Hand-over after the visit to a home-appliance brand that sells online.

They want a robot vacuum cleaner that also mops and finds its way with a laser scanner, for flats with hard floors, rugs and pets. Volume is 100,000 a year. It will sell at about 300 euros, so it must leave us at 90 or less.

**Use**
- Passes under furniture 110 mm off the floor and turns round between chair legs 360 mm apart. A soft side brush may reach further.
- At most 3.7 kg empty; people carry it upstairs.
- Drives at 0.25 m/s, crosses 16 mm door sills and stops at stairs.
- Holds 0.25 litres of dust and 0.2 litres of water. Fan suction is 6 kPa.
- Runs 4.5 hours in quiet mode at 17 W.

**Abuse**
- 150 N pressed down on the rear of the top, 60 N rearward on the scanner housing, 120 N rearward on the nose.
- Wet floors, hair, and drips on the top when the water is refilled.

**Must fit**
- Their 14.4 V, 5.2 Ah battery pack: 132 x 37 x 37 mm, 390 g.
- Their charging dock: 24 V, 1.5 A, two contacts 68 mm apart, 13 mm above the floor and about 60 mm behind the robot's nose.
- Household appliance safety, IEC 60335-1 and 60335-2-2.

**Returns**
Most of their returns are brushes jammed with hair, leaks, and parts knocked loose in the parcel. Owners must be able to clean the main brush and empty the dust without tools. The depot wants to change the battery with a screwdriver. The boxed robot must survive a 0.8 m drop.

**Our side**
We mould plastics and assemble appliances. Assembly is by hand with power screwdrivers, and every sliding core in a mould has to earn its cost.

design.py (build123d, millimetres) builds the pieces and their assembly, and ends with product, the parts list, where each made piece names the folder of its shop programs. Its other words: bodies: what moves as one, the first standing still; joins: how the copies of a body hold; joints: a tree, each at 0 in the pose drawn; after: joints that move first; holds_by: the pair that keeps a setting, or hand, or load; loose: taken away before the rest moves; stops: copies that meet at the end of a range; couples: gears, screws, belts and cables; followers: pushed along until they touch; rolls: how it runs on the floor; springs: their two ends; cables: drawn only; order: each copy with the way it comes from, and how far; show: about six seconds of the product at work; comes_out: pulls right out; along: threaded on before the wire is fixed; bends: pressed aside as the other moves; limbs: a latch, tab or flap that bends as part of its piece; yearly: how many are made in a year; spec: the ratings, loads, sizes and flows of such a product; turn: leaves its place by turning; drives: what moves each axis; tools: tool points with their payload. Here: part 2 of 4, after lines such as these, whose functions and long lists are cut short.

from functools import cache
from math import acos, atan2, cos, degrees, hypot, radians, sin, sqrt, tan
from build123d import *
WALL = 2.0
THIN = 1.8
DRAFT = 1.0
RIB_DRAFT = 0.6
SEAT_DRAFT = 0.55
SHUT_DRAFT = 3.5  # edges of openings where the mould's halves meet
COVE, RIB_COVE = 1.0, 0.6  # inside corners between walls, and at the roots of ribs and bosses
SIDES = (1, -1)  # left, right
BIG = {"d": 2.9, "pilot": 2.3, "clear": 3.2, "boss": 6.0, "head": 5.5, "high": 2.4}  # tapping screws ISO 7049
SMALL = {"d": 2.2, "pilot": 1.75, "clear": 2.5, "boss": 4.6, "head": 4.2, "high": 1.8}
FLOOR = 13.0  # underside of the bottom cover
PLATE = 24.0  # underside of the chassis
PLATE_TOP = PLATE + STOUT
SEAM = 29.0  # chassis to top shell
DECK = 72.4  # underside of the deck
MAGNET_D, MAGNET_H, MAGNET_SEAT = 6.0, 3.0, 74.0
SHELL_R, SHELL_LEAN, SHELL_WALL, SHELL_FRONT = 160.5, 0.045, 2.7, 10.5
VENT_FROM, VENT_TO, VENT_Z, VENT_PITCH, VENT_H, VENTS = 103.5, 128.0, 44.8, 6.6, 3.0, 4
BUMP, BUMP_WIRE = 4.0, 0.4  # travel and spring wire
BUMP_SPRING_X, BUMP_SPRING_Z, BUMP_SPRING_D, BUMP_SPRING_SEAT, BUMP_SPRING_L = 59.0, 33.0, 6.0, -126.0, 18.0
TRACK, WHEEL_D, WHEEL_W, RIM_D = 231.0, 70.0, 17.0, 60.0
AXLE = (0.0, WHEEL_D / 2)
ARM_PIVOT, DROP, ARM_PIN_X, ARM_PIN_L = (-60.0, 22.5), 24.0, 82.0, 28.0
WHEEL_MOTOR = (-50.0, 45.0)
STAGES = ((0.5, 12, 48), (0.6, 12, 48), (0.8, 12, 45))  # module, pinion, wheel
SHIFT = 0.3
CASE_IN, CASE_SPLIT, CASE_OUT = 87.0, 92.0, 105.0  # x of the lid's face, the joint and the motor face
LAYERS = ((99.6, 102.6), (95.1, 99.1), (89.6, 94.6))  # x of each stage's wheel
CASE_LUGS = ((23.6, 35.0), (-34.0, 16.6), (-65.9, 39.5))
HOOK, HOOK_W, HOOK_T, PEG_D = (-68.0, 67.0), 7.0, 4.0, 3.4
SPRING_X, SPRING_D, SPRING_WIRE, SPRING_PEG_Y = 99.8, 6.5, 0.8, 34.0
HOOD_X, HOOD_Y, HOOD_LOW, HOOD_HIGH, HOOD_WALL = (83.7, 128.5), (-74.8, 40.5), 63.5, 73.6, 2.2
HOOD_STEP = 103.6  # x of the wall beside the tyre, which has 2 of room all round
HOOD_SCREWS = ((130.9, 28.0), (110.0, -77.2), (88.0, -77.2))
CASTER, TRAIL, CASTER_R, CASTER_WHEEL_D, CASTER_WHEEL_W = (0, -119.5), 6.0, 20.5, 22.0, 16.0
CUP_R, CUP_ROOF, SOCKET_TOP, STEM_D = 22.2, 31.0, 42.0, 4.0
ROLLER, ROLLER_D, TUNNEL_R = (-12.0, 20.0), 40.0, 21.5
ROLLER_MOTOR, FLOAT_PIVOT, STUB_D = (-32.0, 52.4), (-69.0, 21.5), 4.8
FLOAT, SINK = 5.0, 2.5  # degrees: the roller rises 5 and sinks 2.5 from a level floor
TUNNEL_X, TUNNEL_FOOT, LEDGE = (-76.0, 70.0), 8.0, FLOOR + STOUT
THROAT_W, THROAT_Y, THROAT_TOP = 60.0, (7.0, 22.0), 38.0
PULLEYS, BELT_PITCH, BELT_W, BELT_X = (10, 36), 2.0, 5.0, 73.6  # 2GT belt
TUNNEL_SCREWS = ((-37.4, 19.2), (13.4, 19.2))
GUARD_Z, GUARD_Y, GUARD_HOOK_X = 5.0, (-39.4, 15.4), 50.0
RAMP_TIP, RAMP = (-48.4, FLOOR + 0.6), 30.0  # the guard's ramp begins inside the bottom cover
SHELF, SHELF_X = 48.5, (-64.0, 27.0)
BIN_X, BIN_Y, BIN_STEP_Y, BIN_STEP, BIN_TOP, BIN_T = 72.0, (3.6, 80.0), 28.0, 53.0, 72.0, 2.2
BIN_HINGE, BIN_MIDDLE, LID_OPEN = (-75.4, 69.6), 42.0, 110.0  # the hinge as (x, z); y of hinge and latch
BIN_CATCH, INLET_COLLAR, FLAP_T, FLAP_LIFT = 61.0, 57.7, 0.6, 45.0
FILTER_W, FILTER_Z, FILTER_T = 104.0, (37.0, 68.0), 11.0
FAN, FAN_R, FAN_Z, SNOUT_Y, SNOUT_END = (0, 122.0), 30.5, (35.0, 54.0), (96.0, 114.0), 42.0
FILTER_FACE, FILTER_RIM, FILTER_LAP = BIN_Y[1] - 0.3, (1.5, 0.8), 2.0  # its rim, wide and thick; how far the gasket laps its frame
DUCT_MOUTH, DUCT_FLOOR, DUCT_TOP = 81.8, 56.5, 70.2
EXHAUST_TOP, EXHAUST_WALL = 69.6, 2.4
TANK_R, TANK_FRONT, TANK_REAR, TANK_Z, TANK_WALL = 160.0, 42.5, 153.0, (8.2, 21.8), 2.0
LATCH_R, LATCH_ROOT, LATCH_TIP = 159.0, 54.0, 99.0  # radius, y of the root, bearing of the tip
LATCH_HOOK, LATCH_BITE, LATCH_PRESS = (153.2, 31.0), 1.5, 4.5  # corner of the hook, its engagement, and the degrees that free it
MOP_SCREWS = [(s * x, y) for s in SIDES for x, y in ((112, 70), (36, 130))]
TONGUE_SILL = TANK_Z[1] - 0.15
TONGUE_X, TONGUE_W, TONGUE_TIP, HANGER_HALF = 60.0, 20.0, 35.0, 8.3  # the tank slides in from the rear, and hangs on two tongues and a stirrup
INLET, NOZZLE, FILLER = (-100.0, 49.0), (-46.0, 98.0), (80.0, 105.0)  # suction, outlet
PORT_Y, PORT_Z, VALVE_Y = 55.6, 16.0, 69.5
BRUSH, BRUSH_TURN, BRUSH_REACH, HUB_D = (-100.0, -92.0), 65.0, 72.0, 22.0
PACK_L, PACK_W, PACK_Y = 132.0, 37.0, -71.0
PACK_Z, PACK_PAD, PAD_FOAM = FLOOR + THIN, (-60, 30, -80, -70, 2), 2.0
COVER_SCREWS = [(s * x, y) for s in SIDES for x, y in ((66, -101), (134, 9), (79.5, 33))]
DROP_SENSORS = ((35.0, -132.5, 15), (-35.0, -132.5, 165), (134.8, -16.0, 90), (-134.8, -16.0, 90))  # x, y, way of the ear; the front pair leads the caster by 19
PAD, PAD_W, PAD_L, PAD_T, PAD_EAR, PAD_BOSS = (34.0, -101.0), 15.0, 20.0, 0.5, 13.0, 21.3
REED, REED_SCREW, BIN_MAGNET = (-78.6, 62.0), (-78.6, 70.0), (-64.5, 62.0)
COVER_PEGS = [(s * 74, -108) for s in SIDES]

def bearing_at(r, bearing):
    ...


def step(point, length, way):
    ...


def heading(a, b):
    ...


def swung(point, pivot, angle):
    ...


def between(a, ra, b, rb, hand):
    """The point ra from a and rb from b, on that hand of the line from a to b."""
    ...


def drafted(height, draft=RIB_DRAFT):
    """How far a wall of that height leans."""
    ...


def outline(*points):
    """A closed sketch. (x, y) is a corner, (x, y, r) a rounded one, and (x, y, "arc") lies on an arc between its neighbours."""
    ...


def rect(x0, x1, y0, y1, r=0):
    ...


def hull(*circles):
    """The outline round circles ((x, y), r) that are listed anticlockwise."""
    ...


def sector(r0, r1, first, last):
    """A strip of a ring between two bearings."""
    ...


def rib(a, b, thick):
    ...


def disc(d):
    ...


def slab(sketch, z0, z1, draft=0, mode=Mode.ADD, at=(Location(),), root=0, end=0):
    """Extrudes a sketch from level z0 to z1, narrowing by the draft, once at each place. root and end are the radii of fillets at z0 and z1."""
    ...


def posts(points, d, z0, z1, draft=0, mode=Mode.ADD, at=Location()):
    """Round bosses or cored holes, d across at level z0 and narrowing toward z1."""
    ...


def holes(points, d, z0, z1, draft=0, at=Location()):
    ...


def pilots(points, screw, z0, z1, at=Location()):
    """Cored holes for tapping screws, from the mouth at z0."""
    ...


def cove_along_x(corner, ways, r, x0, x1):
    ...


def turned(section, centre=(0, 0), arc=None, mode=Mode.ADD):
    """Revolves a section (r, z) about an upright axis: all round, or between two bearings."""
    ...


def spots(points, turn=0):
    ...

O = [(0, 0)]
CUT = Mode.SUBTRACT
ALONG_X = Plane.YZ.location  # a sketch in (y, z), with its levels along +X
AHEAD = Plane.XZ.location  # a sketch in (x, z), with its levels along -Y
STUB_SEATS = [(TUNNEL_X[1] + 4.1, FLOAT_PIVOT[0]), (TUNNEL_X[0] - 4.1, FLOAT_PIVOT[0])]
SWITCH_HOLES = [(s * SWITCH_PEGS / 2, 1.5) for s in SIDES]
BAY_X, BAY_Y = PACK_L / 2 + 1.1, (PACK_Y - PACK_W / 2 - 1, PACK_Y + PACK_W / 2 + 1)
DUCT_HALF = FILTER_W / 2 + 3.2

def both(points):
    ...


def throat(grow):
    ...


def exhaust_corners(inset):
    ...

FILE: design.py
def make_bottom_cover():
    rim, rear = 143.5, TANK_FRONT - 0.8
    with BuildPart() as bowl:
        turned(outline((0, FLOOR), (122, FLOOR, 30), (rim - 0.1, 20.6, 2), (rim, PLATE), (0, PLATE)))
        slab(rect(-150, 150, -150, rear), PLATE, FLOOR, DRAFT, Mode.INTERSECT)
    with BuildPart() as room:
        turned(outline((0, LEDGE), (122, LEDGE, 28), (rim - WALL, 22.1, COVE), (rim - THIN, PLATE), (0, PLATE)))
        slab(rect(-150, 150, -150, rear - WALL), PLATE, LEDGE, DRAFT, Mode.INTERSECT, end=COVE)
    with BuildPart() as fittings:
        posts(COVER_SCREWS, 10, FLOOR, PLATE, DRAFT)
        for a, b in [((-x, y), (x, y)) for x, y in ((24, -91.4), (66, -50.6))] + [((s * a, b), (s * c, d)) for s in SIDES for a, b, c, d in ((74, -80, 102, -84), (4, 33, 77, 33))]:
            slab(rib(a, b, 2.3), LEDGE, PLATE - 1.5, DRAFT, root=RIB_COVE)
        slab(rect(-1.9, 1.9, -2.2, 2.2), FLOOR, FLOAT_PIVOT[1] - STUB_D / 2 - 0.1, RIB_DRAFT, at=spots(STUB_SEATS))  # these close the chassis's forks
        add(bowl.part, mode=Mode.INTERSECT)
    with BuildPart() as cover:
        add(bowl.part)
        add(room.part, mode=CUT)
        add(fittings.part)
        posts(COVER_PEGS, 3.6, LEDGE - 0.5, PLATE_TOP - 0.5, 2)  # pilots
        holes(COVER_SCREWS, 6.6, FLOOR - 1, PLATE - WALL, DRAFT)
        holes(COVER_SCREWS, BIG["clear"], FLOOR, PLATE)
        for s in SIDES:
            slab(outline((s * 86.8, -66), (s * 105.2, -66), (s * 105.2, -52), (s * 107, -40), (s * 127.2, -40, 3), (s * 127.2, 37.8, 3), (s * 86.8, 37.8, 3)), FLOOR - 1, PLATE, mode=CUT)
        x0, x1, y0, y = TUNNEL_X[0] - 4.2, 82.2, RAMP_TIP[0] - 0.8, GUARD_Y[1] + 4
        slab(outline((x0, y0, 0.8), (x1, y0, 2), (x1, y), (58, y), (58, 25.5, 2), (-58, 25.5, 2), (-58, y), (x0, y)), FLOOR, LEDGE + RIB_COVE, mode=CUT)
        slab(rect(-TONGUE_W / 2 - 0.3, TONGUE_W / 2 + 0.3, rear - 4, rear + 1), PLATE, TONGUE_SILL, mode=CUT, at=spots(both([(TONGUE_X, 0)])))  # the tank's tongues lie here
        slab(rect(-BAY_X, BAY_X, PACK_Y - 15, PACK_Y + 15, 1.6), LEDGE, PACK_Z, mode=CUT, end=COVE)
        holes([CASTER], 2 * CASTER_R + 2, FLOOR - 1, PLATE)
        holes([BRUSH], 13, FLOOR, PLATE)
        slab(rect(-9, 9, -3.2, 3.2, 1), FLOOR, PLATE, mode=CUT, at=spots(DROP_SENSORS))
        slab(rect(-PAD_W / 2 - 0.3, PAD_W / 2 + 0.3, -PAD_L / 2 - 0.3, PAD_L / 2 + 0.3, 1), FLOOR, LEDGE + 2, mode=CUT, at=spots(both([PAD])))
    return cover.part


# Wheel modules. Case and lid are drawn in (y, z) with their levels along x; the gears' levels count from the lid's face.

CENTRES = [m * (a + b) / 2 for m, a, b in STAGES]
SECOND_GEAR = step(AXLE, CENTRES[2], 163)
FIRST_GEAR = between(WHEEL_MOTOR, CENTRES[0], SECOND_GEAR, CENTRES[1], -1)
GEAR_ROOMS = ((AXLE, 19.2), (SECOND_GEAR, 15.5), (WHEEL_MOTOR, 12.4), (FIRST_GEAR, 13.1))
WHEEL_MOTOR_TURN = heading(WHEEL_MOTOR, FIRST_GEAR) + 90
WHEEL_MOTOR_SCREWS = [step(WHEEL_MOTOR, s * 8.5, WHEEL_MOTOR_TURN) for s in SIDES]  # 370 can: M3 at 17
WHEEL_IN = (TRACK - WHEEL_W) / 2
HOOK_DOWN = swung(HOOK, ARM_PIVOT, -DROP)
EAR_STOP = HOOK_DOWN[0] + HOOK_W / 2
LIFT_SWITCH = (89.4, EAR_STOP + 4.4)


def gear(module, teeth, shift):
    """Involute spur gear, 20 degrees, with a tooth on +X and 0.15 module of backlash."""
    pitch = module * teeth / 2
    base, tip, root = pitch * cos(radians(20)), pitch + module * (1 + shift), pitch - module * (1.25 - shift)
    involute = lambda r: degrees(tan(acos(base / r)) - acos(base / r))
    half = lambda r: degrees(module * (radians(90) + 2 * shift * tan(radians(20)) - 0.075) / (2 * pitch)) + involute(pitch) - involute(max(r, base))
    start = max(base, root)
    flank = [(root,)] * (root < base) + [(start,), ((start + tip) / 2, "arc"), (tip,)]
    return outline(*[(*step((0, 0), r, k * 360 / teeth + s * half(r)), *arc) for k in range(teeth) for s in (-1, 1) for r, *arc in flank[::-s]])


def meshed(at, turn, teeth, other, other_teeth):
    """The angle at which the other gear stands in mesh with one that stands at turn."""
    line = heading(at, other)
    return line + 180 + 180 / other_teeth - (turn - line) * teeth / other_teeth


SECOND_TURN = meshed(AXLE, 0, STAGES[2][2], SECOND_GEAR, STAGES[2][1])
FIRST_TURN = meshed(SECOND_GEAR, SECOND_TURN, STAGES[1][2], FIRST_GEAR, STAGES[1][1])
PINION_TURN = meshed(FIRST_GEAR, FIRST_TURN, STAGES[0][2], WHEEL_MOTOR, STAGES[0][1])
LEVELS = [(a - CASE_IN, b - CASE_IN) for a, b in LAYERS]


def flats(d, across):
    w = sqrt(d**2 - across**2) / 2
    return outline((w, -across / 2), (d / 2, 0, "arc"), (w, across / 2), (-w, across / 2), (-d / 2, 0, "arc"), (-w, -across / 2))


def lug(point, toward, r):
    """A round lug that runs on into the wall that lies toward that point."""
    return hull((point, r), (step(point, r + 1, heading(point, toward)), r))


def case_half(face):
    """One tray of the gearcase, from the joint to its face, with the lugs and the pivot's tube."""
    way = 1 if face > CASE_SPLIT else -1
    slab(hull(*[(c, r + THIN) for c, r in GEAR_ROOMS]), CASE_SPLIT, face, DRAFT)
    slab(hull((ARM_PIVOT, 4), (step(WHEEL_MOTOR, 6, -70), 9)), CASE_SPLIT, CASE_SPLIT + way * WALL)
    posts([ARM_PIVOT], 7, CASE_SPLIT, face, DRAFT)
    slab(hull((ARM_PIVOT, 1), (step(WHEEL_MOTOR, 6, -90), 1)), CASE_SPLIT, face - way, DRAFT)
    for point, centre in zip(CASE_LUGS, (AXLE, (-31, 35), WHEEL_MOTOR)):
        slab(lug(point, centre, 2.3), CASE_SPLIT, CASE_SPLIT + (6.5 if way > 0 else -THIN), DRAFT)


@cache
def make_left_gearcase():
    floor, pins = CASE_OUT - THIN, [FIRST_GEAR, SECOND_GEAR]
    with BuildPart() as case:
        case_half(CASE_OUT)
        slab(hull((HOOK, HOOK_W / 2), (swung((HOOK_DOWN[0], 45), ARM_PIVOT, DROP), HOOK_W / 2)), CASE_SPLIT, CASE_SPLIT + HOOK_T, RIB_DRAFT)
        posts([HOOK], PEG_D + 0.1, CASE_SPLIT + HOOK_T, SPRING_X + 3, RIB_DRAFT)
        slab(hull(*GEAR_ROOMS), CASE_SPLIT, floor, DRAFT, CUT, end=THIN / 2)
        slab(disc(19.6), floor, LAYERS[0][0], DRAFT, at=spots([AXLE]), root=RIB_COVE)
        slab(disc(19.6), CASE_OUT, WHEEL_IN, at=spots([AXLE]), root=RIB_COVE)
        holes([AXLE], 16, WHEEL_IN, WHEEL_IN - 5, SEAT_DRAFT)  # seat of the 688 bearing
        holes([AXLE], 16.6, WHEEL_IN, WHEEL_IN - 0.3, 45)
        holes([AXLE], 13.4, CASE_SPLIT, WHEEL_IN)
        posts([SECOND_GEAR], 5.4, floor, LAYERS[1][1] + 0.3, DRAFT)
        posts([FIRST_GEAR], 5.4, floor, LAYERS[0][1] + 0.3)
        holes(pins, 2.04, CASE_SPLIT, CASE_OUT - 0.95)
        holes([ARM_PIVOT], 3.4, CASE_SPLIT, CASE_OUT - 5, DRAFT)
        holes([ARM_PIVOT], 2.95, CASE_OUT - 5, CASE_OUT)
        holes([WHEEL_MOTOR], 8.4, floor, CASE_OUT)
        holes(WHEEL_MOTOR_SCREWS, 3.2, floor, CASE_OUT)
        pilots(CASE_LUGS, SMALL, CASE_SPLIT, CASE_SPLIT + 6.5)
    return case.part


@cache
def make_left_gearcase_lid():
    floor = CASE_IN + THIN
    with BuildPart() as lid:
        case_half(CASE_IN)
        slab(hull(*GEAR_ROOMS), CASE_SPLIT, floor, DRAFT, CUT, end=THIN / 2)
        posts([FIRST_GEAR], 5.4, floor, LAYERS[1][0] - 0.4, DRAFT)
        posts([SECOND_GEAR], 5.4, floor, floor + 0.3)
        posts([AXLE], 11.6, floor, LAYERS[2][0] - 0.2)
        holes([FIRST_GEAR, SECOND_GEAR], 2.04, CASE_IN + 0.95, CASE_OUT)
        holes([AXLE], 8.25, CASE_IN, CASE_SPLIT)
        holes([ARM_PIVOT], 3.06, CASE_IN, CASE_SPLIT)
        holes(CASE_LUGS, SMALL["clear"], CASE_SPLIT - THIN, CASE_SPLIT)
    return lid.part


def mirrored(piece, about):
    with BuildPart() as other:
        add(piece)
        mirror(about=about, mode=Mode.REPLACE)
    return other.part


def make_right_gearcase():
    return mirrored(make_left_gearcase(), Plane.XY)


def make_right_gearcase_lid():
    return mirrored(make_left_gearcase_lid(), Plane.XY)


def make_motor_pinion():
    z0, z1 = LEVELS[0]
    with BuildPart() as pinion:
        slab(gear(*STAGES[0][:2], SHIFT), z0 - 0.3, z1 + 0.3)
        holes(O, 1.96, z0 - 0.3, z1 + 0.3)
    return pinion.part


def gear_wheel(stage, hub, face):
    """The large wheel of a stage, cored out to a web from one face (0 or 1)."""
    module, _, teeth = STAGES[stage]
    z, way = LEVELS[stage][face], 1 - 2 * face
    depth = LEVELS[stage][1] - LEVELS[stage][0] - WALL
    slab(gear(module, teeth, -SHIFT), *LEVELS[stage])
    rim, web = module * (teeth / 2 - 1.6) - 1.6, z + way * depth
    turned(outline((hub / 2, z), (rim, z), (rim, web, RIB_COVE), (hub / 2, web, RIB_COVE)), mode=CUT)


def make_first_gear():
    with BuildPart() as first:
        gear_wheel(0, 5.6, 1)
        slab(gear(*STAGES[1][:2], SHIFT), LEVELS[1][0] - 0.2, LEVELS[0][0])
        holes(O, 2.2, 0, 18)
    return first.part


def make_second_gear():
    with BuildPart() as second:
        gear_wheel(1, 5.6, 1)
        slab(gear(*STAGES[2][:2], SHIFT), LEVELS[2][0] - 0.3, LEVELS[1][0])
        holes(O, 2.2, 0, 18)
    return second.part


SHAFT_END = WHEEL_IN + 10


def make_output_gear():
    seat, end = WHEEL_IN - CASE_IN, SHAFT_END - CASE_IN
    with BuildPart() as output:
        gear_wheel(2, 10, 1)
        posts(O, 8, LEVELS[2][0], 0.3)
        posts(O, 10.2, LEVELS[2][0] + WALL, seat - 5, DRAFT)
        posts(O, 7.98, seat - 5, seat)  # in the 688 bearing
        slab(flats(7.9, 6), seat, end, RIB_DRAFT)
        holes(O, 4.6, 0.3, seat - 1, DRAFT)
        pilots(O, BIG, end, end - 9)
    return output.part


TYRE_SEAT = [(RIM_D / 2 + out, *rest) for out, *rest in ((-0.15, 0.5), (0, 7.5, RIB_COVE), (1, 7.7), (1, 10.3), (0, 10.5, RIB_COVE), (-0.15, WHEEL_W - 0.5))]  # a ridge keys the tyre


def make_wheel_hub():
    """Levels count from the tyre's inner face."""
    r, socket, web = RIM_D / 2, SHAFT_END - WHEEL_IN, WHEEL_W - 1.5
    with BuildPart() as hub:
        turned(outline((r - 1.9, 0.5), *TYRE_SEAT, (r - 1.9, WHEEL_W - 0.5), (r - 2.4, web, COVE),
                       (3.3, web), (3.2, socket + WALL, 0.4), (1.6, socket + WALL), (1.6, 0), (5.2, 0), (5.8, 0.8), (5.95, web - WALL, COVE), (r - 2.1, web - WALL, COVE)))
        slab(rect(5.5, r - 1.5, -0.7, 0.7), web - WALL, 6, RIB_DRAFT, at=[Rot(0, 0, k * 60 + 30) for k in range(6)], root=RIB_COVE)
        slab(flats(8, 6.1), 0, socket + 0.1, RIB_DRAFT, CUT)
    return hub.part


def make_tyre():
    r, lugs, half = RIM_D / 2, 20, WHEEL_W / 2
    with BuildPart() as tyre:
        turned(outline((r + 0.5, 0), (r + 3, 0), (r + 3.2, half), (r + 3, WHEEL_W), (r + 0.5, WHEEL_W), *TYRE_SEAT[::-1]))
        block = outline((r + 2.5, -3.4), step((0, 0), WHEEL_D / 2, -4.6), (WHEEL_D / 2, 0, "arc"), step((0, 0), WHEEL_D / 2, 4.6), (r + 2.5, 3.4))
        slab(block, half, 0.2, DRAFT, at=[Rot(0, 0, k * 360 / lugs) for k in range(lugs)])
        slab(block, half, WHEEL_W - 0.2, DRAFT, at=[Rot(0, 0, (k + 0.5) * 360 / lugs) for k in range(lugs)])
    return tyre.part


def hood_body(inset):
    (x0, x1), (y0, y1), roof = HOOD_X, HOOD_Y, inset * 0.7
    with BuildPart() as body:
        slab(rect(x0 + inset, x1 - inset, y0 + inset, y1 - inset, 3.5 - inset), PLATE_TOP, HOOD_HIGH, RIB_DRAFT)
        with BuildPart(mode=Mode.INTERSECT):
            slab(outline((-80, 20), (45.3 - inset, 20), (45.3 - inset, 44), (16.6 - inset / 2, HOOD_HIGH - roof, 24), (-16 + inset / 4, HOOD_HIGH - roof, 12), (-32 + inset / 4, HOOD_LOW - inset), (-80, HOOD_LOW - inset)), 80, 135, at=[ALONG_X])
            slab(rect(70, HOOD_STEP + 3 - inset, 0, 50), 20, HOOD_LOW - inset, RIB_DRAFT)  # the low roof runs on to the spring's peg
        slab(rect(70, HOOD_STEP + inset * 0.65, -90, 50), HOOD_HIGH + 1, HOOD_LOW - inset, DRAFT, CUT, end=0 if inset else COVE)
    return body.part


def hood_room():
    """The inside of a hood, rounded where the roofs meet the walls."""
    with BuildPart() as room:
        add(hood_body(HOOD_WALL))
        _, low, crown = room.edges().filter_by(Axis.Y).group_by(Axis.Z, tol_digits=2)
        fillet([low.sort_by(Axis.X)[0], *crown], 0.8)
    return room.part


def notch_frame(inset):
    """A wedge on the outer wall, so that the edge of the motor's notch leans."""
    with BuildPart() as frame:
        slab(rect(HOOD_X[1] - 4, HOOD_X[1] + 1.8 - inset, inset - 69, -22 - inset), PLATE_TOP, 60 - inset, SHUT_DRAFT)
    return frame.part


@cache
def make_left_hood():
    with BuildPart() as hood:
        add([hood_body(0), notch_frame(0)])
        for x, y in HOOD_SCREWS:
            slab(lug((x, y), (min(x, HOOD_X[1] - 2), max(y, HOOD_Y[0] + 2)), 2.3), PLATE_TOP, PLATE_TOP + 8, DRAFT)
        add(hood_room(), mode=CUT)
        slab(outline((-65, 20), (-26, 20), (-27, 58.6, 10), (-64, 58.6, 10)), HOOD_X[1] - 4, HOOD_X[1] + 2, mode=CUT, at=[ALONG_X])  # the motor passes here
        x0, x1, x2, y = CASE_SPLIT - 0.5, CASE_SPLIT + HOOK_T + 0.5, SPRING_X + 3.5, HOOK[0] + 2.6  # the slot's rear end stops the drop
        slab(outline((x0, HOOK[0] - 4), (x2, HOOK[0] - 4), (x2, y), (x1, y), (x1, EAR_STOP), (x0, EAR_STOP)), HOOD_LOW, HOOD_LOW - 3, mode=CUT)
        slab(rect(CASE_SPLIT - 1, CASE_SPLIT + 1, 0, 7), HOOD_LOW - 1, AXLE[1] + GEAR_ROOMS[0][1] + THIN + 0.1, DRAFT)  # upper stop
        posts([(SPRING_X, SPRING_PEG_Y)], PEG_D + 0.1, HOOD_LOW, DECK - 0.5, RIB_DRAFT)
        slab(rect(x2 + 0.1, x2 + 1.5, HOOK[0] - 3, EAR_STOP), HOOD_LOW, HOOK[1] + 2.5, RIB_DRAFT)  # keeps the spring's eye on the moving peg
        posts([(LIFT_SWITCH[0] + dx, LIFT_SWITCH[1] + dy) for dx, dy in SWITCH_HOLES], 2.16, HOOD_LOW, HOOD_LOW + 4)
        pilots(HOOD_SCREWS, SMALL, PLATE_TOP, PLATE_TOP + 8)
    return hood.part


def make_right_hood():
    return mirrored(make_left_hood(), Plane.YZ)


SPRING_EYE = (PEG_D + SPRING_WIRE) / 2  # each eye bears on the far side of its peg
WHEEL_SPRING_L = SPRING_PEG_Y - HOOK[0] + 2 * SPRING_EYE


def tube(outer, bore, length):
    with BuildPart() as part:
        posts(O, outer, 0, length)
        holes(O, bore, 0, length)
    return part.part

def make_wheel_spring():
    return tube(SPRING_D, SPRING_D - 2 * SPRING_WIRE, WHEEL_SPRING_L)


def make_bumper_spring():
    return tube(BUMP_SPRING_D, BUMP_SPRING_D - 2 * BUMP_WIRE, BUMP_SPRING_L)


# Caster

CASTER_AXLE = (TRAIL, CASTER_WHEEL_D / 2)
CASTER_ROOF = CASTER_WHEEL_D + 2


def behind_ramp(inset):
    """All that lies behind the bowl's leading face, a ramp of 43 degrees for steps of 18."""
    with BuildPart() as room:
        slab(outline((-5.5, 5 + inset), (30, 5 + inset), (30, 40), (-30, 40), (-30, 5 + inset + 24.5 * tan(radians(43)))), -30, 30, at=[ALONG_X])
        slab(rect(-30, 30, -5.5, 30), 0, 5 + inset)
    return room.part


def make_caster_body():
    half = CASTER_WHEEL_W / 2 + 0.6
    slot = lambda grow: rect(-half - grow, half + grow, TRAIL - 11.8 - grow, TRAIL + 11.8 + grow, 3 + grow)
    with BuildPart() as outer:
        turned(outline((0, 5), (11, 5, 5), (CASTER_R - 0.1, 19.5, 5), (CASTER_R, PLATE), (0, PLATE)))
        add(behind_ramp(0), mode=Mode.INTERSECT)
    with BuildPart() as room:
        turned(outline((0, 6.8), (10, 6.8, 3.2), (CASTER_R - 1.9, 20, 3.2), (CASTER_R - THIN, PLATE), (0, PLATE)))
        add(behind_ramp(2.4), mode=Mode.INTERSECT)
    with BuildPart() as body:
        add(outer.part)
        add(room.part, mode=CUT)
        with BuildPart():
            slab(slot(1.9), 5, CASTER_ROOF + WALL, DRAFT)
            slab(rect(-half - 1.9, half + 1.9, TRAIL, 30), 5, CASTER_ROOF + WALL, DRAFT)
            turned(outline((0, 5.5), (9.6, 5.5), (CASTER_R - 1, 19.8), (CASTER_R - 0.6, PLATE), (CASTER_R - 0.7, SEAM), (0, SEAM)), mode=Mode.INTERSECT)
            add(behind_ramp(1), mode=Mode.INTERSECT)
        slab(slot(0.1), 4, CASTER_ROOF, RIB_DRAFT, CUT, end=COVE)
        slab(disc(8.4), CASTER_ROOF + WALL, CUP_ROOF, DRAFT, root=COVE)
        holes(O, STEM_D - 0.08, CASTER_ROOF, CUP_ROOF)
        holes([CASTER_AXLE], 2.94, -25, 25, at=ALONG_X)
    return body.part


def make_caster_wheel():
    r, half = CASTER_WHEEL_D / 2, CASTER_WHEEL_W / 2
    side = [(1.71, half), (3.4, half), (3.6, 1, COVE), (r - 3.5, 1, COVE), (r - 3.3, half - 0.4), (r - 2, half - 0.4)]
    with BuildPart() as wheel:
        turned(outline(*side, (r, 0, "arc"), *[(a, -z, *rest) for a, z, *rest in side[::-1]], (1.62, 0)))
    return wheel.part


STEM_TOP, CLIP_T = SOCKET_TOP + 2.5, 0.6


def make_caster_stem():
    r, z = STEM_D / 2, SOCKET_TOP + 0.1
    with BuildPart() as stem:  # groove for E-clip DIN 6799 3.2
        turned(outline((0, CASTER_ROOF - 1.4), (3.3, CASTER_ROOF - 1.4, 0.4), (3.3, CASTER_ROOF), (r, CASTER_ROOF), (r, z), (1.6, z), (1.6, z + CLIP_T + 0.05), (r, z + CLIP_T + 0.05),
                       (r, STEM_TOP - 0.4), (r - 0.4, STEM_TOP), (0, STEM_TOP)))
    return stem.part


# Roller module. The end plates are drawn in (y, z) with their levels along x.

BELT_WAY = heading(ROLLER, ROLLER_MOTOR)
BELT_SCREWS = [step(step(ROLLER, 25, BELT_WAY), s * 16.1, BELT_WAY + 90) for s in SIDES]
ROLLER_MOTOR_SCREWS = [step(ROLLER_MOTOR, s * 8, BELT_WAY + 90) for s in SIDES]  # 385 can: M2.5 at 16
PULLEY_R = [teeth * BELT_PITCH / radians(360) - 0.25 for teeth in PULLEYS]
BELT_PLATE, BELT_SPLIT, BELT_FACE = TUNNEL_X[1] + WALL, 77.5, 81.5
CORE_X, CORE_R, CORE_BORE, ROOT_R, ROOT_W, VEE = (-67.0, 65.5), 10.0, 14.0, 12.2, 3.0, 3.0
DOG, DOG_END, DOG_LAND, END_PLAY = 10.0, 60.0, (62.0, 65.5), 0.3  # a square dog, 7.5 deep in its socket
ROLLER_TILT = 11.0  # the dog is relieved on both sides of its land, so that the roller tilts down and comes off
HOOK_SLOTS = [(s * GUARD_HOOK_X, y, turn) for s in SIDES for y, turn in zip(GUARD_Y, (180, 0))]
HOOK_HALF = 4.6  # at the guard's underside
HOOK_RAMPS = (0, 0.6) * 2  # the front hooks are square; the rear ones have ramps, and let go when that edge is pulled down


def make_roller_housing():
    (y, z), r, flange = ROLLER, TUNNEL_R + WALL, 30.5
    half = [(r, TUNNEL_FOOT), (r + 0.15, LEDGE, COVE), (flange, LEDGE), (flange, LEDGE + WALL), (r + 0.05, LEDGE + WALL, COVE), (r, z + 0.4)]
    with BuildPart() as housing:
        slab(outline(*[(y + a, *rest) for a, *rest in half], (y, z + r, "arc"), *[(y - a, *rest) for a, *rest in half[::-1]]), *TUNNEL_X, at=[ALONG_X])
        slab(throat(WALL), LEDGE, THROAT_TOP, RIB_DRAFT)
        slab(throat(WALL), LEDGE, TUNNEL_FOOT, DRAFT)
        for sy, sz in TUNNEL_SCREWS:
            way = 1 if sy > y else -1
            boss = outline((sy - way * 3, LEDGE + 1), (sy + way * 2.2, LEDGE + 1), (sy + way * 2.1, sz + 2.1, 1.5), (sy - way * 3, sz + 2.1))
            slab(boss, 0, 5.8, at=[Pos(x, 0, 0) * ALONG_X for x in (TUNNEL_X[0], TUNNEL_X[1] - 5.8)])
        room = [(TUNNEL_R + 0.25, TUNNEL_FOOT - 1), (TUNNEL_R, z + 0.4)]
        slab(outline(*[(y + a, b) for a, b in room], (y, z + TUNNEL_R, "arc"), *[(y - a, b) for a, b in room[::-1]]), *TUNNEL_X, mode=CUT, at=[ALONG_X])
        slab(throat(0.2), TUNNEL_FOOT, THROAT_TOP, RIB_DRAFT, CUT)
        slab(rect(-4.3, 4.3, -2.4, 0.2), LEDGE, LEDGE + WALL, mode=CUT, at=spots(HOOK_SLOTS))
        for x, way in zip(TUNNEL_X, (1, -1)):
            pilots(TUNNEL_SCREWS, SMALL, x, x + way * 5.8, ALONG_X)
    return housing.part


def ramp_y(z):
    return RAMP_TIP[0] + (RAMP_TIP[1] - z) / tan(radians(RAMP))


def end_plate(x, way):
    """Closes one end of the roller housing, and reaches forward to its stub."""
    y, z = ROLLER
    stop = swung((23.5, LEDGE), FLOAT_PIVOT, SINK)  # this corner lands on the bottom cover
    slab(outline(RAMP_TIP, (ramp_y(TUNNEL_FOOT), TUNNEL_FOOT), (y + 27.2, TUNNEL_FOOT, 2), (y + 27.2, stop[1]), stop, (stop[0], z + 4), (y + 21.3, z + 10), (y, z + TUNNEL_R + WALL, "arc"), (y - 21.3, z + 10), (RAMP_TIP[0], z)), x, x + way * WALL)
    slab(hull((FLOAT_PIVOT, 4.2), ((y - 22, 25.5), 8)), x, x + way * WALL)
    posts(TUNNEL_SCREWS, 5.8, x, x + way * WALL)
    posts([FLOAT_PIVOT], STUB_D, x + way * WALL, x + way * 6.5)
    holes([FLOAT_PIVOT], 1.9, x + way * 6.5, x, DRAFT)
    holes(TUNNEL_SCREWS, SMALL["clear"], x, x + way * WALL)


def belt_room(grow):
    return hull((ROLLER, 12.9 + grow), (ROLLER_MOTOR, 11.3 + grow))


def make_belt_case():
    x = TUNNEL_X[1]
    with BuildPart() as case:
        end_plate(x, 1)
        slab(belt_room(1.7 + RIB_COVE), x, BELT_PLATE)
        slab(belt_room(1.6), BELT_PLATE, BELT_SPLIT, DRAFT, root=RIB_COVE)
        for point in BELT_SCREWS:
            slab(lug(point, step(ROLLER, 25, BELT_WAY), 2.3), x, BELT_SPLIT, RIB_DRAFT)
        slab(belt_room(0), BELT_SPLIT, BELT_PLATE, DRAFT, CUT, end=RIB_COVE)
        slab(disc(16.4), BELT_PLATE, BELT_PLATE + 5, DRAFT, at=spots([ROLLER]), root=RIB_COVE)
        holes([ROLLER], 13, BELT_PLATE + 5, BELT_PLATE, SEAT_DRAFT)  # seat of the 686 bearing
        holes([ROLLER], 13.6, BELT_PLATE + 5, BELT_PLATE + 4.7, 45)
        holes([ROLLER], 10.6, x, BELT_PLATE)
        holes([ROLLER_MOTOR], 10.1, x, BELT_PLATE)
        holes(ROLLER_MOTOR_SCREWS, 2.7, x, BELT_PLATE)
        pilots(BELT_SCREWS, SMALL, BELT_SPLIT, x)
    return case.part


def make_belt_cover():
    with BuildPart() as cover:
        slab(belt_room(1.5), BELT_SPLIT, BELT_FACE, DRAFT)
        for point in BELT_SCREWS:
            slab(lug(point, step(ROLLER, 25, BELT_WAY), 2.2), BELT_SPLIT, BELT_SPLIT + 1.6)
        slab(belt_room(0), BELT_SPLIT, BELT_FACE - 1.5, DRAFT, CUT, end=RIB_COVE)
        holes([ROLLER], 12, BELT_FACE - 1.5, BELT_FACE - 1.1, 70)  # the vestige of the pulley's gate runs in this dimple
        holes(BELT_SCREWS, SMALL["clear"], BELT_SPLIT, BELT_SPLIT + 1.6)
    return cover.part


CAP_HALF = 5.4


def cap_outline(grow, foot):
    (y, z), r = ROLLER, CAP_HALF + grow
    return outline((y - r, foot), (y + r, foot), (y + r, z), (y, z + r, "arc"), (y - r, z))


def make_end_plate():
    x = TUNNEL_X[0]
    with BuildPart() as plate:
        end_plate(x, -1)
        slab(cap_outline(1.8, TUNNEL_FOOT), x, x + 3)
        slab(cap_outline(0.15, 0), x, x + 3, mode=CUT)
        holes([(ROLLER[0], ROLLER[1] + CAP_HALF - 1.3)], 4, x, x + 3)  # room for the vestige of the cap's gate
    return plate.part


def make_bearing_cap():
    x = TUNNEL_X[0]
    with BuildPart() as cap:
        slab(cap_outline(0, GUARD_Z + WALL), x + END_PLAY, x + 5, RIB_DRAFT)
        holes([ROLLER], 6.93, x + 5, x + 2)  # seat of the 683 bearing
        holes([ROLLER], 5.2, x + 2, x + 1.2)
        slab(rect(ROLLER[0] - 3.6, ROLLER[0] + 3.6, 8.8, 14.6, 1), x + 5, x + 1.6, DRAFT, CUT)
    return cap.part


def pulley_teeth(k, z0, z1):
    """2GT teeth: round grooves 0.75 deep."""
    posts(O, 2 * PULLEY_R[k], z0, z1)
    slab(hull(((PULLEY_R[k] - 0.2, 0), 0.55), ((PULLEY_R[k] + 1, 0), 0.65)), z0, z1, mode=CUT, at=[Rot(0, 0, (n + 0.5) * 360 / PULLEYS[k]) for n in range(PULLEYS[k])])


def make_motor_pulley():
    with BuildPart() as pulley:
        pulley_teeth(0, BELT_X - 0.3, BELT_X + BELT_W + 0.4)
        posts(O, 8.6, BELT_X - 1.2, BELT_X - 0.3)
        holes(O, 2.22, BELT_PLATE, BELT_FACE)
    return pulley.part


def make_roller_pulley():
    web, face = BELT_PLATE + 5.6, BELT_FACE - 1.8
    with BuildPart() as pulley:
        pulley_teeth(1, BELT_X - 0.3, face - 0.9)
        posts(O, 24.6, face - 0.9, face)
        slab(disc(17.6), BELT_X - 0.3, web, DRAFT, CUT, end=COVE)
        slab(disc(8), web, BELT_PLATE + 5, root=0.5)
        posts(O, 6.03, BELT_PLATE + 5, BELT_PLATE - 1)
        slab(flats(5.9, 4.6), BELT_PLATE - 1, DOG_END, RIB_DRAFT)  # the dog is pressed on here
        holes(O, 2.6, face, DOG_LAND[1] + 1, DRAFT)
    return pulley.part


def band(circles, thick, z0, z1):
    with BuildPart() as belt:
        slab(hull(*[(c, r + thick) for c, r in circles]), z0, z1)
        slab(hull(*circles), z0, z1, mode=CUT)
    return belt.part


def make_toothed_belt():
    return band([(ROLLER_MOTOR, PULLEY_R[0]), (ROLLER, PULLEY_R[1])], 0.65, BELT_X, BELT_X + BELT_W)


def square(across, r):
    """A square with round corners, which lie on the axes."""
    return Rot(0, 0, 45) * rect(-across / 2, across / 2, -across / 2, across / 2, r)


def make_drive_dog():
    with BuildPart() as dog:
        slab(square(DOG, 1.3), *DOG_LAND)
        slab(square(DOG, 1.3), DOG_LAND[0], DOG_END, 15)
        posts(O, DOG - 1.2, DOG_LAND[1], TUNNEL_X[1] - END_PLAY, DRAFT)
        slab(flats(5.84, 4.54), BELT_PLATE - 1, DOG_END, RIB_DRAFT, CUT)
    return dog.part


QUARTERS = [Rot(0, 0, 90 * k) for k in range(4)]


def vee_row(width, r, draft=0):
    """A wall that stands on the core along +X, out to radius r. It is a V whose ends lead, and so sweeps toward the throat."""
    line = [(VEE, CORE_X[0]), (-VEE, 0), (VEE, CORE_X[1])]
    with BuildPart() as row:
        slab(outline(*[(y + width / 2, z) for y, z in line], *[(y - width / 2, z) for y, z in line[::-1]]), CORE_R - 3, r + 1, draft, at=[ALONG_X])
        posts(O, 2 * r, CORE_X[0] - 1, CORE_X[1] + 1, mode=Mode.INTERSECT)
        holes(O, 2 * CORE_R, CORE_X[0] - 1, CORE_X[1] + 1)
    return row.part


def make_roller_core():
    """A tube with four V channels, for two blades and two bristle strips."""
    with BuildPart() as channel:
        add(vee_row(ROOT_W + 2.6, ROOT_R))
        add(vee_row(ROOT_W, ROOT_R + 1), mode=CUT)
    with BuildPart() as core:
        posts(O, 2 * CORE_R, *CORE_X)
        add([place * channel.part for place in QUARTERS])
        for x in CORE_X:
            slab(square(CORE_BORE, 3.5), x, sum(CORE_X) / 2, SEAT_DRAFT, CUT)
    return core.part


def make_roller_blade():
    with BuildPart() as blade:
        add([vee_row(ROOT_W, ROOT_R), vee_row(1.9, ROLLER_D / 2, DRAFT)])
    return blade.part


def make_bristle_strip():
    with BuildPart() as strip:
        add([vee_row(ROOT_W + 0.08, ROOT_R), vee_row(2, ROLLER_D / 2 - 0.05)])
        slab(rect(ROOT_R + 0.5, ROLLER_D, -6, 6), 0, 1, mode=CUT, at=[Pos(0, 0, CORE_X[0] + 5 * k + 1) for k in range(1, 26)])
    return strip.part


def roller_plug(x, way):
    posts(O, 2 * ROOT_R, x, x + way * WALL)
    slab(square(CORE_BORE + 0.09, 3.545), x, x - way * 8.5, SEAT_DRAFT)


def make_drive_plug():
    mouth, floor = CORE_X[1] + WALL, DOG_END - 1.5
    with BuildPart() as plug:
        roller_plug(CORE_X[1], 1)
        slab(square(DOG + 0.6, 1.3), mouth, floor, SEAT_DRAFT, CUT)
        slab(square(DOG + 2, 2), mouth, mouth - 0.7, 45, CUT)
        posts(O, 3, floor, DOG_END - END_PLAY)  # takes the end thrust
        slab(rect(CORE_R - 1.4, CORE_R + 0.8, -1.8, 1.8, 0.5), CORE_X[1], CORE_X[1] + 0.6, 3, CUT, QUARTERS)  # whichever way it goes in, the vestige of the core's gate lies in a dimple
    return plug.part


def make_idle_plug():
    with BuildPart() as plug:
        roller_plug(CORE_X[0], -1)
        slab(square(CORE_BORE - 3.4, 1.8), CORE_X[0] + 8.5, CORE_X[0] + 0.5, DRAFT, CUT)
        posts(O, 6, CORE_X[0], CORE_X[0] + 7, DRAFT)
        posts(O, 4.6, CORE_X[0] - WALL, TUNNEL_X[0] + 5.1)
        holes(O, 2.94, TUNNEL_X[0], CORE_X[0] + 7)
    return plug.part


LIP_Y = 5.0
LIP = [(LIP_Y, 0), (LIP_Y + 1.2, 0), (LIP_Y + 1.2, GUARD_Z + WALL), (LIP_Y + 5, GUARD_Z + WALL), (LIP_Y + 5, GUARD_Z + 1.2), (LIP_Y + 6.4, GUARD_Z + 1.2), (LIP_Y + 6.4, TUNNEL_FOOT + 0.15), (LIP_Y, TUNNEL_FOOT + 0.15)]


def under_barb(ramp):
    """The room under a hook's barb, open to below. It leans on three sides, and the hook's sides with it."""
    with BuildPart() as room:
        slab(rect(-HOOK_HALF, HOOK_HALF, -2, 1.8), GUARD_Z, LEDGE + WALL + ramp, SHUT_DRAFT)
        slab(rect(-5, 5, -3, 0), GUARD_Z, LEDGE + WALL + ramp, mode=CUT)
    return room.part


def make_roller_guard():
    (x0, x1), y1, top, catch = (TUNNEL_X[0] + 0.2, TUNNEL_X[1] - 0.2), GUARD_Y[1], GUARD_Z + WALL, LEDGE + WALL
    w, rear, y0, wall = THROAT_W / 2 + WALL, THROAT_Y[1] + WALL, ramp_y(GUARD_Z), ROLLER[0] - TUNNEL_R - WALL - 0.2
    with BuildPart() as guard:
        slab(outline((x0, y0), (x1, y0), (x1, y1, 1), (w, y1), (w, rear, 4), (-w, rear, 4), (-w, y1), (x0, y1, 1)), GUARD_Z, top)
        slab(outline(RAMP_TIP, (y0, GUARD_Z), (y0, TUNNEL_FOOT), (wall, TUNNEL_FOOT), (wall, TUNNEL_FOOT + 0.6), (RAMP_TIP[0], RAMP_TIP[1] + 2.3)), x0, x1, at=[ALONG_X])
        slab(rect(-w, w, LIP_Y + 6.6, rear, 4), top, TUNNEL_FOOT)
        slab(rect(CORE_X[0] - 1, CORE_X[1] + 0.8, ROLLER[0] - 17, LIP_Y + 1.2, 0.6), GUARD_Z, top, mode=CUT)
        slab(rect(CORE_X[0] - 0.2, CORE_X[1] + 0.2, LIP_Y + 4.9, LIP_Y + 6.6), top, GUARD_Z + 1.2, mode=CUT)  # groove for the lip's bead
        add([place * under_barb(0) for place in spots(HOOK_SLOTS[::2])], mode=CUT)  # windows under the front barbs
        for place, ramp, foot in zip(spots(HOOK_SLOTS), HOOK_RAMPS, (top + 2.2, top) * 2):
            with BuildPart(mode=Mode.PRIVATE) as hook:
                slab(outline((-1.4, foot), (0, foot), (0.11, catch), (0.8, catch + ramp), (0.8, catch + 1), (-0.3, catch + 2.9), (-1.15, catch + 2.9)), -5, 5, at=[ALONG_X])
                slab(rect(-HOOK_HALF, HOOK_HALF, -5, 5), GUARD_Z, catch + 3, SHUT_DRAFT, Mode.INTERSECT)
            add(place * hook.part)
        # Upstands beside the housing's walls take knocks off the hooks
        for way, foot in ((1, top), (-1, top + 1.2)):
            slab(rect(-5, 5, -0.8, 0.8), foot, foot + 3.5, 3, at=spots([(s * 39, ROLLER[0] + way * (TUNNEL_R + WALL + 1.05)) for s in SIDES]))
    return guard.part


def make_floor_lip():
    with BuildPart() as lip:
        slab(outline(*LIP), *CORE_X)
    return lip.part


# Air path


CREST, FOLD_RISE, WAIST, FOLD_T = 43.2, 2.4, -1.5, 1.2  # z of the crest, from there to each waist, the waists' reach from the throat, and the wall measured level
FOLDS = [(THROAT_TOP - 0.3, 1.8), (THROAT_TOP + 0.7, 2.6), (CREST - FOLD_RISE, WAIST), (CREST, 3.2), (CREST + FOLD_RISE, WAIST), (SHELF - 0.9, 2.4), (SHELF, 2.1),
         (SHELF + WALL + 0.9, 2.1), (BIN_STEP + 0.5, 3.4)]


def make_bellows():
    """Two thin folds between a cuff on the throat and a grommet in the shelf, with a lip that the bin's weight bends."""
    seat, cuff = SHELF + WALL, THROAT_TOP - 4.5
    with BuildPart() as bellows:
        loft([Pos(0, 0, z) * throat(grow) for z, grow in FOLDS], ruled=True)
        slab(throat(2.6), cuff, FOLDS[1][0])
        slab(throat(2.7), SHELF - 0.9, SHELF)
        slab(throat(3.4), seat, seat + 0.9)
        loft([Pos(0, 0, z) * throat(grow - FOLD_T) for z, grow in FOLDS], ruled=True, mode=CUT)
        slab(throat(1.65), cuff, FOLDS[0][0], mode=CUT)
        holes([ROLLER], 2 * (TUNNEL_R + WALL) + 0.4, -40, 40, at=ALONG_X)  # the cuff is deep, and stays on as the housing sinks
    return bellows.part


def bin_plan(inset, front=BIN_Y[0]):
    return rect(-BIN_X + inset, BIN_X - inset, front + inset, BIN_Y[1] - inset, 5.5 - inset)


def filter_outline(grow):
    return rect(-FILTER_W / 2 - grow, FILTER_W / 2 + grow, FILTER_Z[0] - grow, FILTER_Z[1] + grow, 3 + grow)


def hinge_lug(*points):
    """Section of a knuckle of the bin's hinge, as (x, z): round underneath, and on through the points."""
    return outline(step(BIN_HINGE, 2.4, 0), (*step(BIN_HINGE, 2.4, -45), "arc"), step(BIN_HINGE, 2.4, -90), *points)


FLAP_ROOT = (BIN_Y[0] + BIN_T + 0.25, THROAT_Y[0] + 0.5)  # y of its two faces


def make_dust_bin():
    (hx, hz), shelf, floor, front, cove = BIN_HINGE, BIN_STEP + BIN_T, PLATE_TOP + BIN_T, BIN_STEP_Y + 0.7, BIN_T / 2
    with BuildPart() as knuckle:
        slab(outline((1 - BIN_X, hz - 4.6), (hx - 0.8, hz - 2.4), (hx - 2.35, hz - 0.8), (hx - 2.4, BIN_TOP), (1 - BIN_X, BIN_TOP)), -3, 3, at=[AHEAD])
        slab(rect(hx - 4, 0, -1.6, 1.6), BIN_TOP, hz - 5, RIB_DRAFT, Mode.INTERSECT)
        holes([BIN_HINGE], 1.94, -3, 3, at=AHEAD)
    with BuildPart() as bin_:
        slab(bin_plan(0), BIN_TOP, BIN_STEP, RIB_DRAFT)
        slab(bin_plan(0, front), BIN_TOP, PLATE_TOP, RIB_DRAFT, end=cove + BIN_T)  # the round foot leads it past the gasket
        cove_along_x((front + drafted(BIN_TOP - BIN_STEP), BIN_STEP), (-1, -1), cove, 6 - BIN_X, BIN_X - 6)
        slab(bin_plan(BIN_T), BIN_TOP, shelf, RIB_DRAFT, CUT, end=cove)
        slab(bin_plan(BIN_T, front), BIN_TOP, floor, RIB_DRAFT, CUT, end=cove)
        # The inlet has a collar for its flap, and a slot at each end for the flap's root
        slab(rect(-THROAT_W / 2 - 1.6, THROAT_W / 2 + 1.6, FLAP_ROOT[0] - 1, THROAT_Y[1] + 1.6, 1), shelf, INLET_COLLAR, root=RIB_COVE)
        for s in SIDES:
            slab(rect(s * (THROAT_W / 2 + 2.2), s * (THROAT_W / 2 + 8.2), FLAP_ROOT[0] - 1, FLAP_ROOT[1] + 1.4), shelf, INLET_COLLAR + 5, RIB_DRAFT)
            slab(rect(s * THROAT_W / 2, s * (THROAT_W / 2 + 6.6), FLAP_ROOT[0] + 0.02, FLAP_ROOT[1] - 0.02), INLET_COLLAR + 5, INLET_COLLAR, RIB_DRAFT, CUT)
        slab(throat(0), BIN_STEP, INLET_COLLAR, RIB_DRAFT, CUT)
        add([Pos(0, BIN_MIDDLE + s * 16.4) * knuckle.part for s in SIDES])
        slab(rect(BIN_X - 1, BIN_X + 1.1, BIN_MIDDLE - 5, BIN_MIDDLE + 5), BIN_TOP, BIN_CATCH, RIB_DRAFT)  # the lid's latch hooks under this
        slab(filter_outline(0.15), -BIN_Y[1] - 1, -BIN_Y[1] + 4, mode=CUT, at=[AHEAD])
        slab(filter_outline(FILTER_RIM[0] + 0.15), -BIN_Y[1] - 1, FILTER_RIM[1] - FILTER_FACE, mode=CUT, at=[AHEAD])
        for s in SIDES:  # lead-ins past the guide ribs; between them the edge stays square, as the seat of the bellows' lip
            slab(outline((BIN_Y[0] + 1.3, BIN_STEP), (BIN_Y[0] - 1.7, BIN_STEP), (BIN_Y[0] - 1.7, BIN_STEP + 5.5)), s * (THROAT_W / 2 + 8), s * BIN_X, mode=CUT, at=[ALONG_X])
        slab(disc(MAGNET_D + 2.6), floor, floor + MAGNET_H, at=spots([BIN_MAGNET]), root=RIB_COVE)
        holes([BIN_MAGNET], MAGNET_D + 0.06, floor, floor + MAGNET_H)
    return bin_.part


LID_SEAL, LID_SEAL_SEAT = (3.0, 1.0), BIN_TOP + 0.7  # foam, wide and thick; it is squeezed to 0.7
BIN_LATCH, LID_PRESS = (BIN_X + 1.4, 1.4, 8.0), 6.5  # inner face, thickness and half width of the lid's latch; the degrees that free it


def hook_window():
    """The room above the latch's hook, which widens upward and is open through the lid."""
    x, foot, top = BIN_LATCH[0], BIN_CATCH - 0.05, BIN_TOP + BIN_T
    lean = drafted(top - foot, SHUT_DRAFT)
    with BuildPart() as window:
        slab(rect(x - 1.3 - lean, x + 3, -4.1 - lean, 4.1 + lean), top, foot, SHUT_DRAFT)
        slab(outline((x - 3, foot), (x + 0.15, foot), (x + 0.28, top), (x - 3, top)), -6, 6, mode=Mode.INTERSECT, at=[AHEAD])
    return window.part


def make_bin_lid():
    (hx, hz), top, (x, thick, half) = BIN_HINGE, BIN_TOP + BIN_T, BIN_LATCH
    with BuildPart() as knuckle:
        heel = step(BIN_HINGE, 4.4, -degrees(acos((-hx - BIN_X) / 4.4)) - LID_OPEN)  # meets the bin's wall when the lid is open
        slab(hinge_lug(heel, (heel[0] - 0.1, top), (1 - BIN_X, top), (1 - BIN_X, LID_SEAL_SEAT), (hx + 2.45, LID_SEAL_SEAT)), -3, 3, at=[AHEAD])
        slab(rect(hx - 6, 0, -1.6, 1.6), top, hz - 3, RIB_DRAFT, Mode.INTERSECT)
        holes([BIN_HINGE], 2.2, -3, 3, at=AHEAD)
    with BuildPart() as latch:
        foot = BIN_CATCH - 3.5
        slab(outline((x - 3, top), (x - 3, LID_SEAL_SEAT), (x, LID_SEAL_SEAT), (x + 0.15, foot), (x + thick - 0.15, foot), (x + thick, top)), -half, half, at=[AHEAD])
        slab(outline((x + 0.5, BIN_CATCH - 0.05), (x - 1.2, BIN_CATCH - 0.05), (x - 1.2, BIN_CATCH - 0.7), (x + 0.3, foot), (x + 0.5, foot)), -4, 4, at=[AHEAD])
        slab(rect(0, 90, -half, half), top, foot, RIB_DRAFT, Mode.INTERSECT)
    wells = spots(both([(12, 48)]))
    with BuildPart() as lid:
        slab(bin_plan(0), LID_SEAL_SEAT, top)
        slab(bin_plan(LID_SEAL[0] + 0.1), LID_SEAL_SEAT, BIN_TOP - 2)
        slab(bin_plan(LID_SEAL[0] + 1.4), BIN_TOP - 2, BIN_TOP, mode=CUT, end=RIB_COVE)
        slab(rect(-9, 9, -17, 17, 7), BIN_TOP, BIN_TOP - 10, 3, at=wells, root=COVE, end=WALL)  # finger wells, clear of the inlet
        slab(rect(-7.4, 7.4, -15.4, 15.4, 5.4), top, BIN_TOP - 8.3, 3, CUT, at=wells, end=COVE)
        add([*[Pos(0, BIN_MIDDLE + s * 13) * knuckle.part for s in SIDES], Pos(0, BIN_MIDDLE) * latch.part])
        add(Pos(0, BIN_MIDDLE) * hook_window(), mode=CUT)
    return lid.part


def make_lid_seal():
    return cut_pad(bin_plan(0), bin_plan(LID_SEAL[0]), LID_SEAL[1])


def make_inlet_flap():
    """The air lifts it; it springs back on to the collar when the fan stops."""
    with BuildPart() as flap:
        slab(rect(-THROAT_W / 2 - 6.4, THROAT_W / 2 + 6.4, *FLAP_ROOT), INLET_COLLAR, INLET_COLLAR + 5)
        slab(rect(-THROAT_W / 2 - 1.6, THROAT_W / 2 + 1.6, FLAP_ROOT[0], THROAT_Y[1] + 1.8, 1), INLET_COLLAR, INLET_COLLAR + FLAP_T)
    return flap.part


def make_fan_duct():
    wall, box, end = WALL, DUCT_MOUTH + 7.7, FAN[1] + 18
    with BuildPart() as cove:  # round the neck's root, up to its shoulders
        slab(rect(-25.9, 25.9, DUCT_FLOOR + 0.1, DUCT_TOP, 3.9), -box, -box - 2, at=[AHEAD], root=COVE)
        slab(rect(-30, 30, box, box + 2), DUCT_FLOOR - 2, DUCT_TOP - 4, mode=Mode.INTERSECT)
    with BuildPart() as duct:
        add(cove.part)
        slab(rect(-DUCT_HALF - WALL, DUCT_HALF + WALL, FILTER_Z[0] - 4.4, DECK, 1), -DUCT_MOUTH, -DUCT_MOUTH - wall, at=[AHEAD])
        for inset, mode, start, radii in ((0, Mode.ADD, DUCT_MOUTH + wall, {"root": RIB_COVE, "end": WALL}), (wall, CUT, DUCT_MOUTH, {"end": COVE})):
            half = FILTER_W / 2 - FILTER_LAP + wall - inset
            slab(rect(-half, half, FILTER_Z[0] + FILTER_LAP - wall + inset, DUCT_TOP - inset, 4 - inset), -start, inset - box, RIB_DRAFT, mode, [AHEAD], **radii)
            slab(rect(inset - 26, 26 - inset, DUCT_FLOOR + inset, DUCT_TOP - inset, 4 - inset), -start, inset - end, RIB_DRAFT, mode, [AHEAD], end=radii["end"])
        holes([FAN], 24, DUCT_FLOOR - 1, DUCT_FLOOR + 4)
    return duct.part


def cut_pad(outer, inner, thick):
    with BuildPart() as pad:
        slab(outer, 0, thick)
        if inner:
            slab(inner, 0, thick, mode=CUT)
    return pad.part


DUCT_GASKET = ((-DUCT_HALF - 1.5, DUCT_HALF + 1.5, FILTER_Z[0] - 4, DECK - 0.6, 3), (FILTER_LAP - FILTER_W / 2, FILTER_W / 2 - FILTER_LAP, FILTER_Z[0] + FILTER_LAP, FILTER_Z[1] - FILTER_LAP, 2), 3)
SNOUT_GASKET = ((SNOUT_Y[0] - 4.8, SNOUT_Y[1] + 4.8, PLATE_TOP - 1.4, EXHAUST_TOP - EXHAUST_WALL + 1.4, 1), (*SNOUT_Y, *FAN_Z, 2), 4)
INLET_RING = (40, 24, 4)
MUFFLER = [(90, 92), (117, 51), (139, 51), (127, 76), (100, 108), (90, 108)]
MUFFLER_T = 6


def make_duct_gasket():
    return cut_pad(rect(*DUCT_GASKET[0]), rect(*DUCT_GASKET[1]), DUCT_GASKET[2])


def make_snout_gasket():
    return cut_pad(rect(*SNOUT_GASKET[0]), rect(*SNOUT_GASKET[1]), SNOUT_GASKET[2])


def make_inlet_ring():
    return tube(*INLET_RING)


def make_battery_pad():
    return cut_pad(rect(*PACK_PAD), None, PAD_FOAM)


def make_muffler():
    return cut_pad(outline(*[(*p, 3) for p in MUFFLER]), None, MUFFLER_T)


def make_fan_cradle():
    with BuildPart() as cradle:
        turned(outline((22, PLATE_TOP), (25, PLATE_TOP), (24.8, FAN_Z[0], 1), (17, FAN_Z[0]), (17, FAN_Z[0] - 3), (21.8, FAN_Z[0] - 3, 1)))
    return cradle.part


def exhaust_plan(inset, mouth):
    """The duct's outline with round corners, from x = mouth on."""
    (_, y0), knee, front, nose, bow, rear, (_, y1) = exhaust_corners(inset)
    r = EXHAUST_WALL + 1.7 - inset  # the chassis's pegs stand at the centres
    return outline((mouth, y0), (*knee, 1.7 + inset), (*front, r), (*nose, r), bow, (*rear, r), (mouth, y1))


def outlet_frame(inset):
    """A wedge on the outer wall, so that the edge of the outlet leans."""
    slab(sector(149, 155.4 - inset, 108.6 + inset, 130.4 - inset), PLATE_TOP, EXHAUST_TOP - WALL - inset, SHUT_DRAFT)


def trim_mouth(inset):
    """The end toward the fan leans too."""
    x = SNOUT_END - 8 + inset
    slab(outline((0, PLATE_TOP), (x, PLATE_TOP), (x + drafted(EXHAUST_TOP - PLATE_TOP, SHUT_DRAFT), EXHAUST_TOP), (0, EXHAUST_TOP)), -130, -80, mode=CUT, at=[AHEAD])


def make_exhaust_duct():
    with BuildPart() as duct:
        slab(exhaust_plan(0, SNOUT_END - 10), PLATE_TOP, EXHAUST_TOP, RIB_DRAFT, end=WALL)
        outlet_frame(0)
        trim_mouth(0)
        slab(exhaust_plan(EXHAUST_WALL, SNOUT_END - 10), PLATE_TOP, EXHAUST_TOP - EXHAUST_WALL, RIB_DRAFT, CUT, end=COVE)
        slab(sector(146, 160, 110, VENT_TO), PLATE_TOP, EXHAUST_TOP - EXHAUST_WALL, RIB_DRAFT, CUT)  # open to the vents
    return duct.part



TANK_LID = TANK_Z[1] + TANK_WALL
WELL = TANK_LID - 3


def tank_plan(inset, *corner):
    """Stepped in behind each latch, with a notch for the inlet elbow. The room inside has a radius at its corners."""
    r, front, rear, root = TANK_R - inset, TANK_FRONT + inset, TANK_REAR - inset, LATCH_ROOT + inset
    half = [(143 - inset, front, *corner), (143 - inset, root), (sqrt(r**2 - root**2), root, *corner), (*bearing_at(r, 140), "arc"), (sqrt(r**2 - rear**2), rear, *corner)]
    a, b, back = INLET[0] - 6.5 - inset, INLET[0] + 6.5 + inset, PORT_Y - 0.6 + inset
    return outline(*half, *[(-x, *rest) for x, *rest in half[::-1]], (a, front, *corner), (a, back), (b, back), (b, front, *corner))


def stirrup_side(top):
    """The stirrup as seen from the side, from the tank's rim up to that level."""
    z, front, rear = TANK_Z[1], TANK_REAR + 0.3, SHELL_R - 1
    lean = drafted(top - z, SHUT_DRAFT)
    return outline((front, z), (rear, z), (rear - lean, top), (front + lean, top))

def make_tank():
    (z0, z1), (x, y), floor = TANK_Z, LATCH_HOOK, TANK_Z[0] + TANK_WALL
    with BuildPart() as latch:  # a sprung lever: 5 N at its hook frees the tank
        turned(outline((LATCH_R - 1.9, 9.5), (LATCH_R - 0.15, 9.5), (LATCH_R, z1), (LATCH_R - 2.1, z1)), arc=(LATCH_TIP, 111))
        slab(outline((20, 18.5), (31, 17.5), (50, 9.5, 12), (90, 9.5), (90, 30), (20, 30)), 0, 170, mode=Mode.INTERSECT, at=[ALONG_X])
        slab(outline((x - 2.7, y - 5.6), (x + 2.4, y - 5.6), (x + 1.4, y), (x - 2.7, y)), z1, z1 - 2.4)
        slab(outline((x - 2.7, y - 5.6), (x - 1.7, y - 5.6), (x, y - 1), (x, y), (x - 2.7, y)), z1, TANK_LID)
    with BuildPart() as stirrup:
        slab(rect(-HANGER_HALF, HANGER_HALF, TANK_REAR - 2, SHELL_R - 1), z1, z0 + 3, RIB_DRAFT)
        slab(outline((TANK_REAR - 2, z0 + 3), (TANK_REAR + 0.5, z0 + 3), (SHELL_R + 1, z1 - 1), (SHELL_R + 1, z1), (TANK_REAR - 2, z1)), -10, 10, mode=Mode.INTERSECT, at=[ALONG_X])
        with BuildPart():
            slab(rect(-HANGER_HALF, HANGER_HALF, TANK_REAR - 1, SHELL_R), z1, SEAM - 0.2, RIB_DRAFT)
            slab(stirrup_side(SEAM - 0.2), -10, 10, mode=Mode.INTERSECT, at=[ALONG_X])
        slab(rect(2.1 - HANGER_HALF, HANGER_HALF - 2.1, TANK_REAR - 4, SHELL_R + 2), z0, PLATE_TOP + 0.1, RIB_DRAFT, CUT)
    with BuildPart() as tank:
        slab(tank_plan(0), z1, z0, 3)
        add([latch.part, latch.part.mirror(Plane.YZ), stirrup.part])
        slab(tank_plan(TANK_WALL, 2), z1, floor, 3, CUT, end=COVE)
        slab(rect(-0.6, 0.6, 55, 125), floor, z1 - 3, DRAFT, at=spots([(-20, 0), (20, 0)]), root=RIB_COVE)  # baffles
        slab(disc(4.8), floor, z0 + 7.5, DRAFT, at=spots(MOP_SCREWS), root=RIB_COVE)
        pilots(MOP_SCREWS, SMALL, z0, z0 + 6)
        slab(disc(8.8), floor, z1, DRAFT, at=spots([NOZZLE]), root=RIB_COVE)  # the metered water drips through here
        holes([NOZZLE], 5.8, z0, z1, DRAFT)
        holes([(INLET[0], PORT_Z)], 6, 2 - PORT_Y, -PORT_Y - 3, at=AHEAD)
        holes([(INLET[0], PORT_Z)], 9.2, 2 - PORT_Y, -PORT_Y, at=AHEAD)
        slab(rect(-0.6, 0.6, -2.5, 2.5), floor, PORT_Z - 1, DRAFT, at=spots([(INLET[0] + s * 4.3, VALVE_Y) for s in SIDES]))  # these keep the valve upright
    return tank.part


def filler_well(grow):
    return hull((FILLER, 11 + grow), ((FILLER[0] + 22, FILLER[1]), 8 + grow))
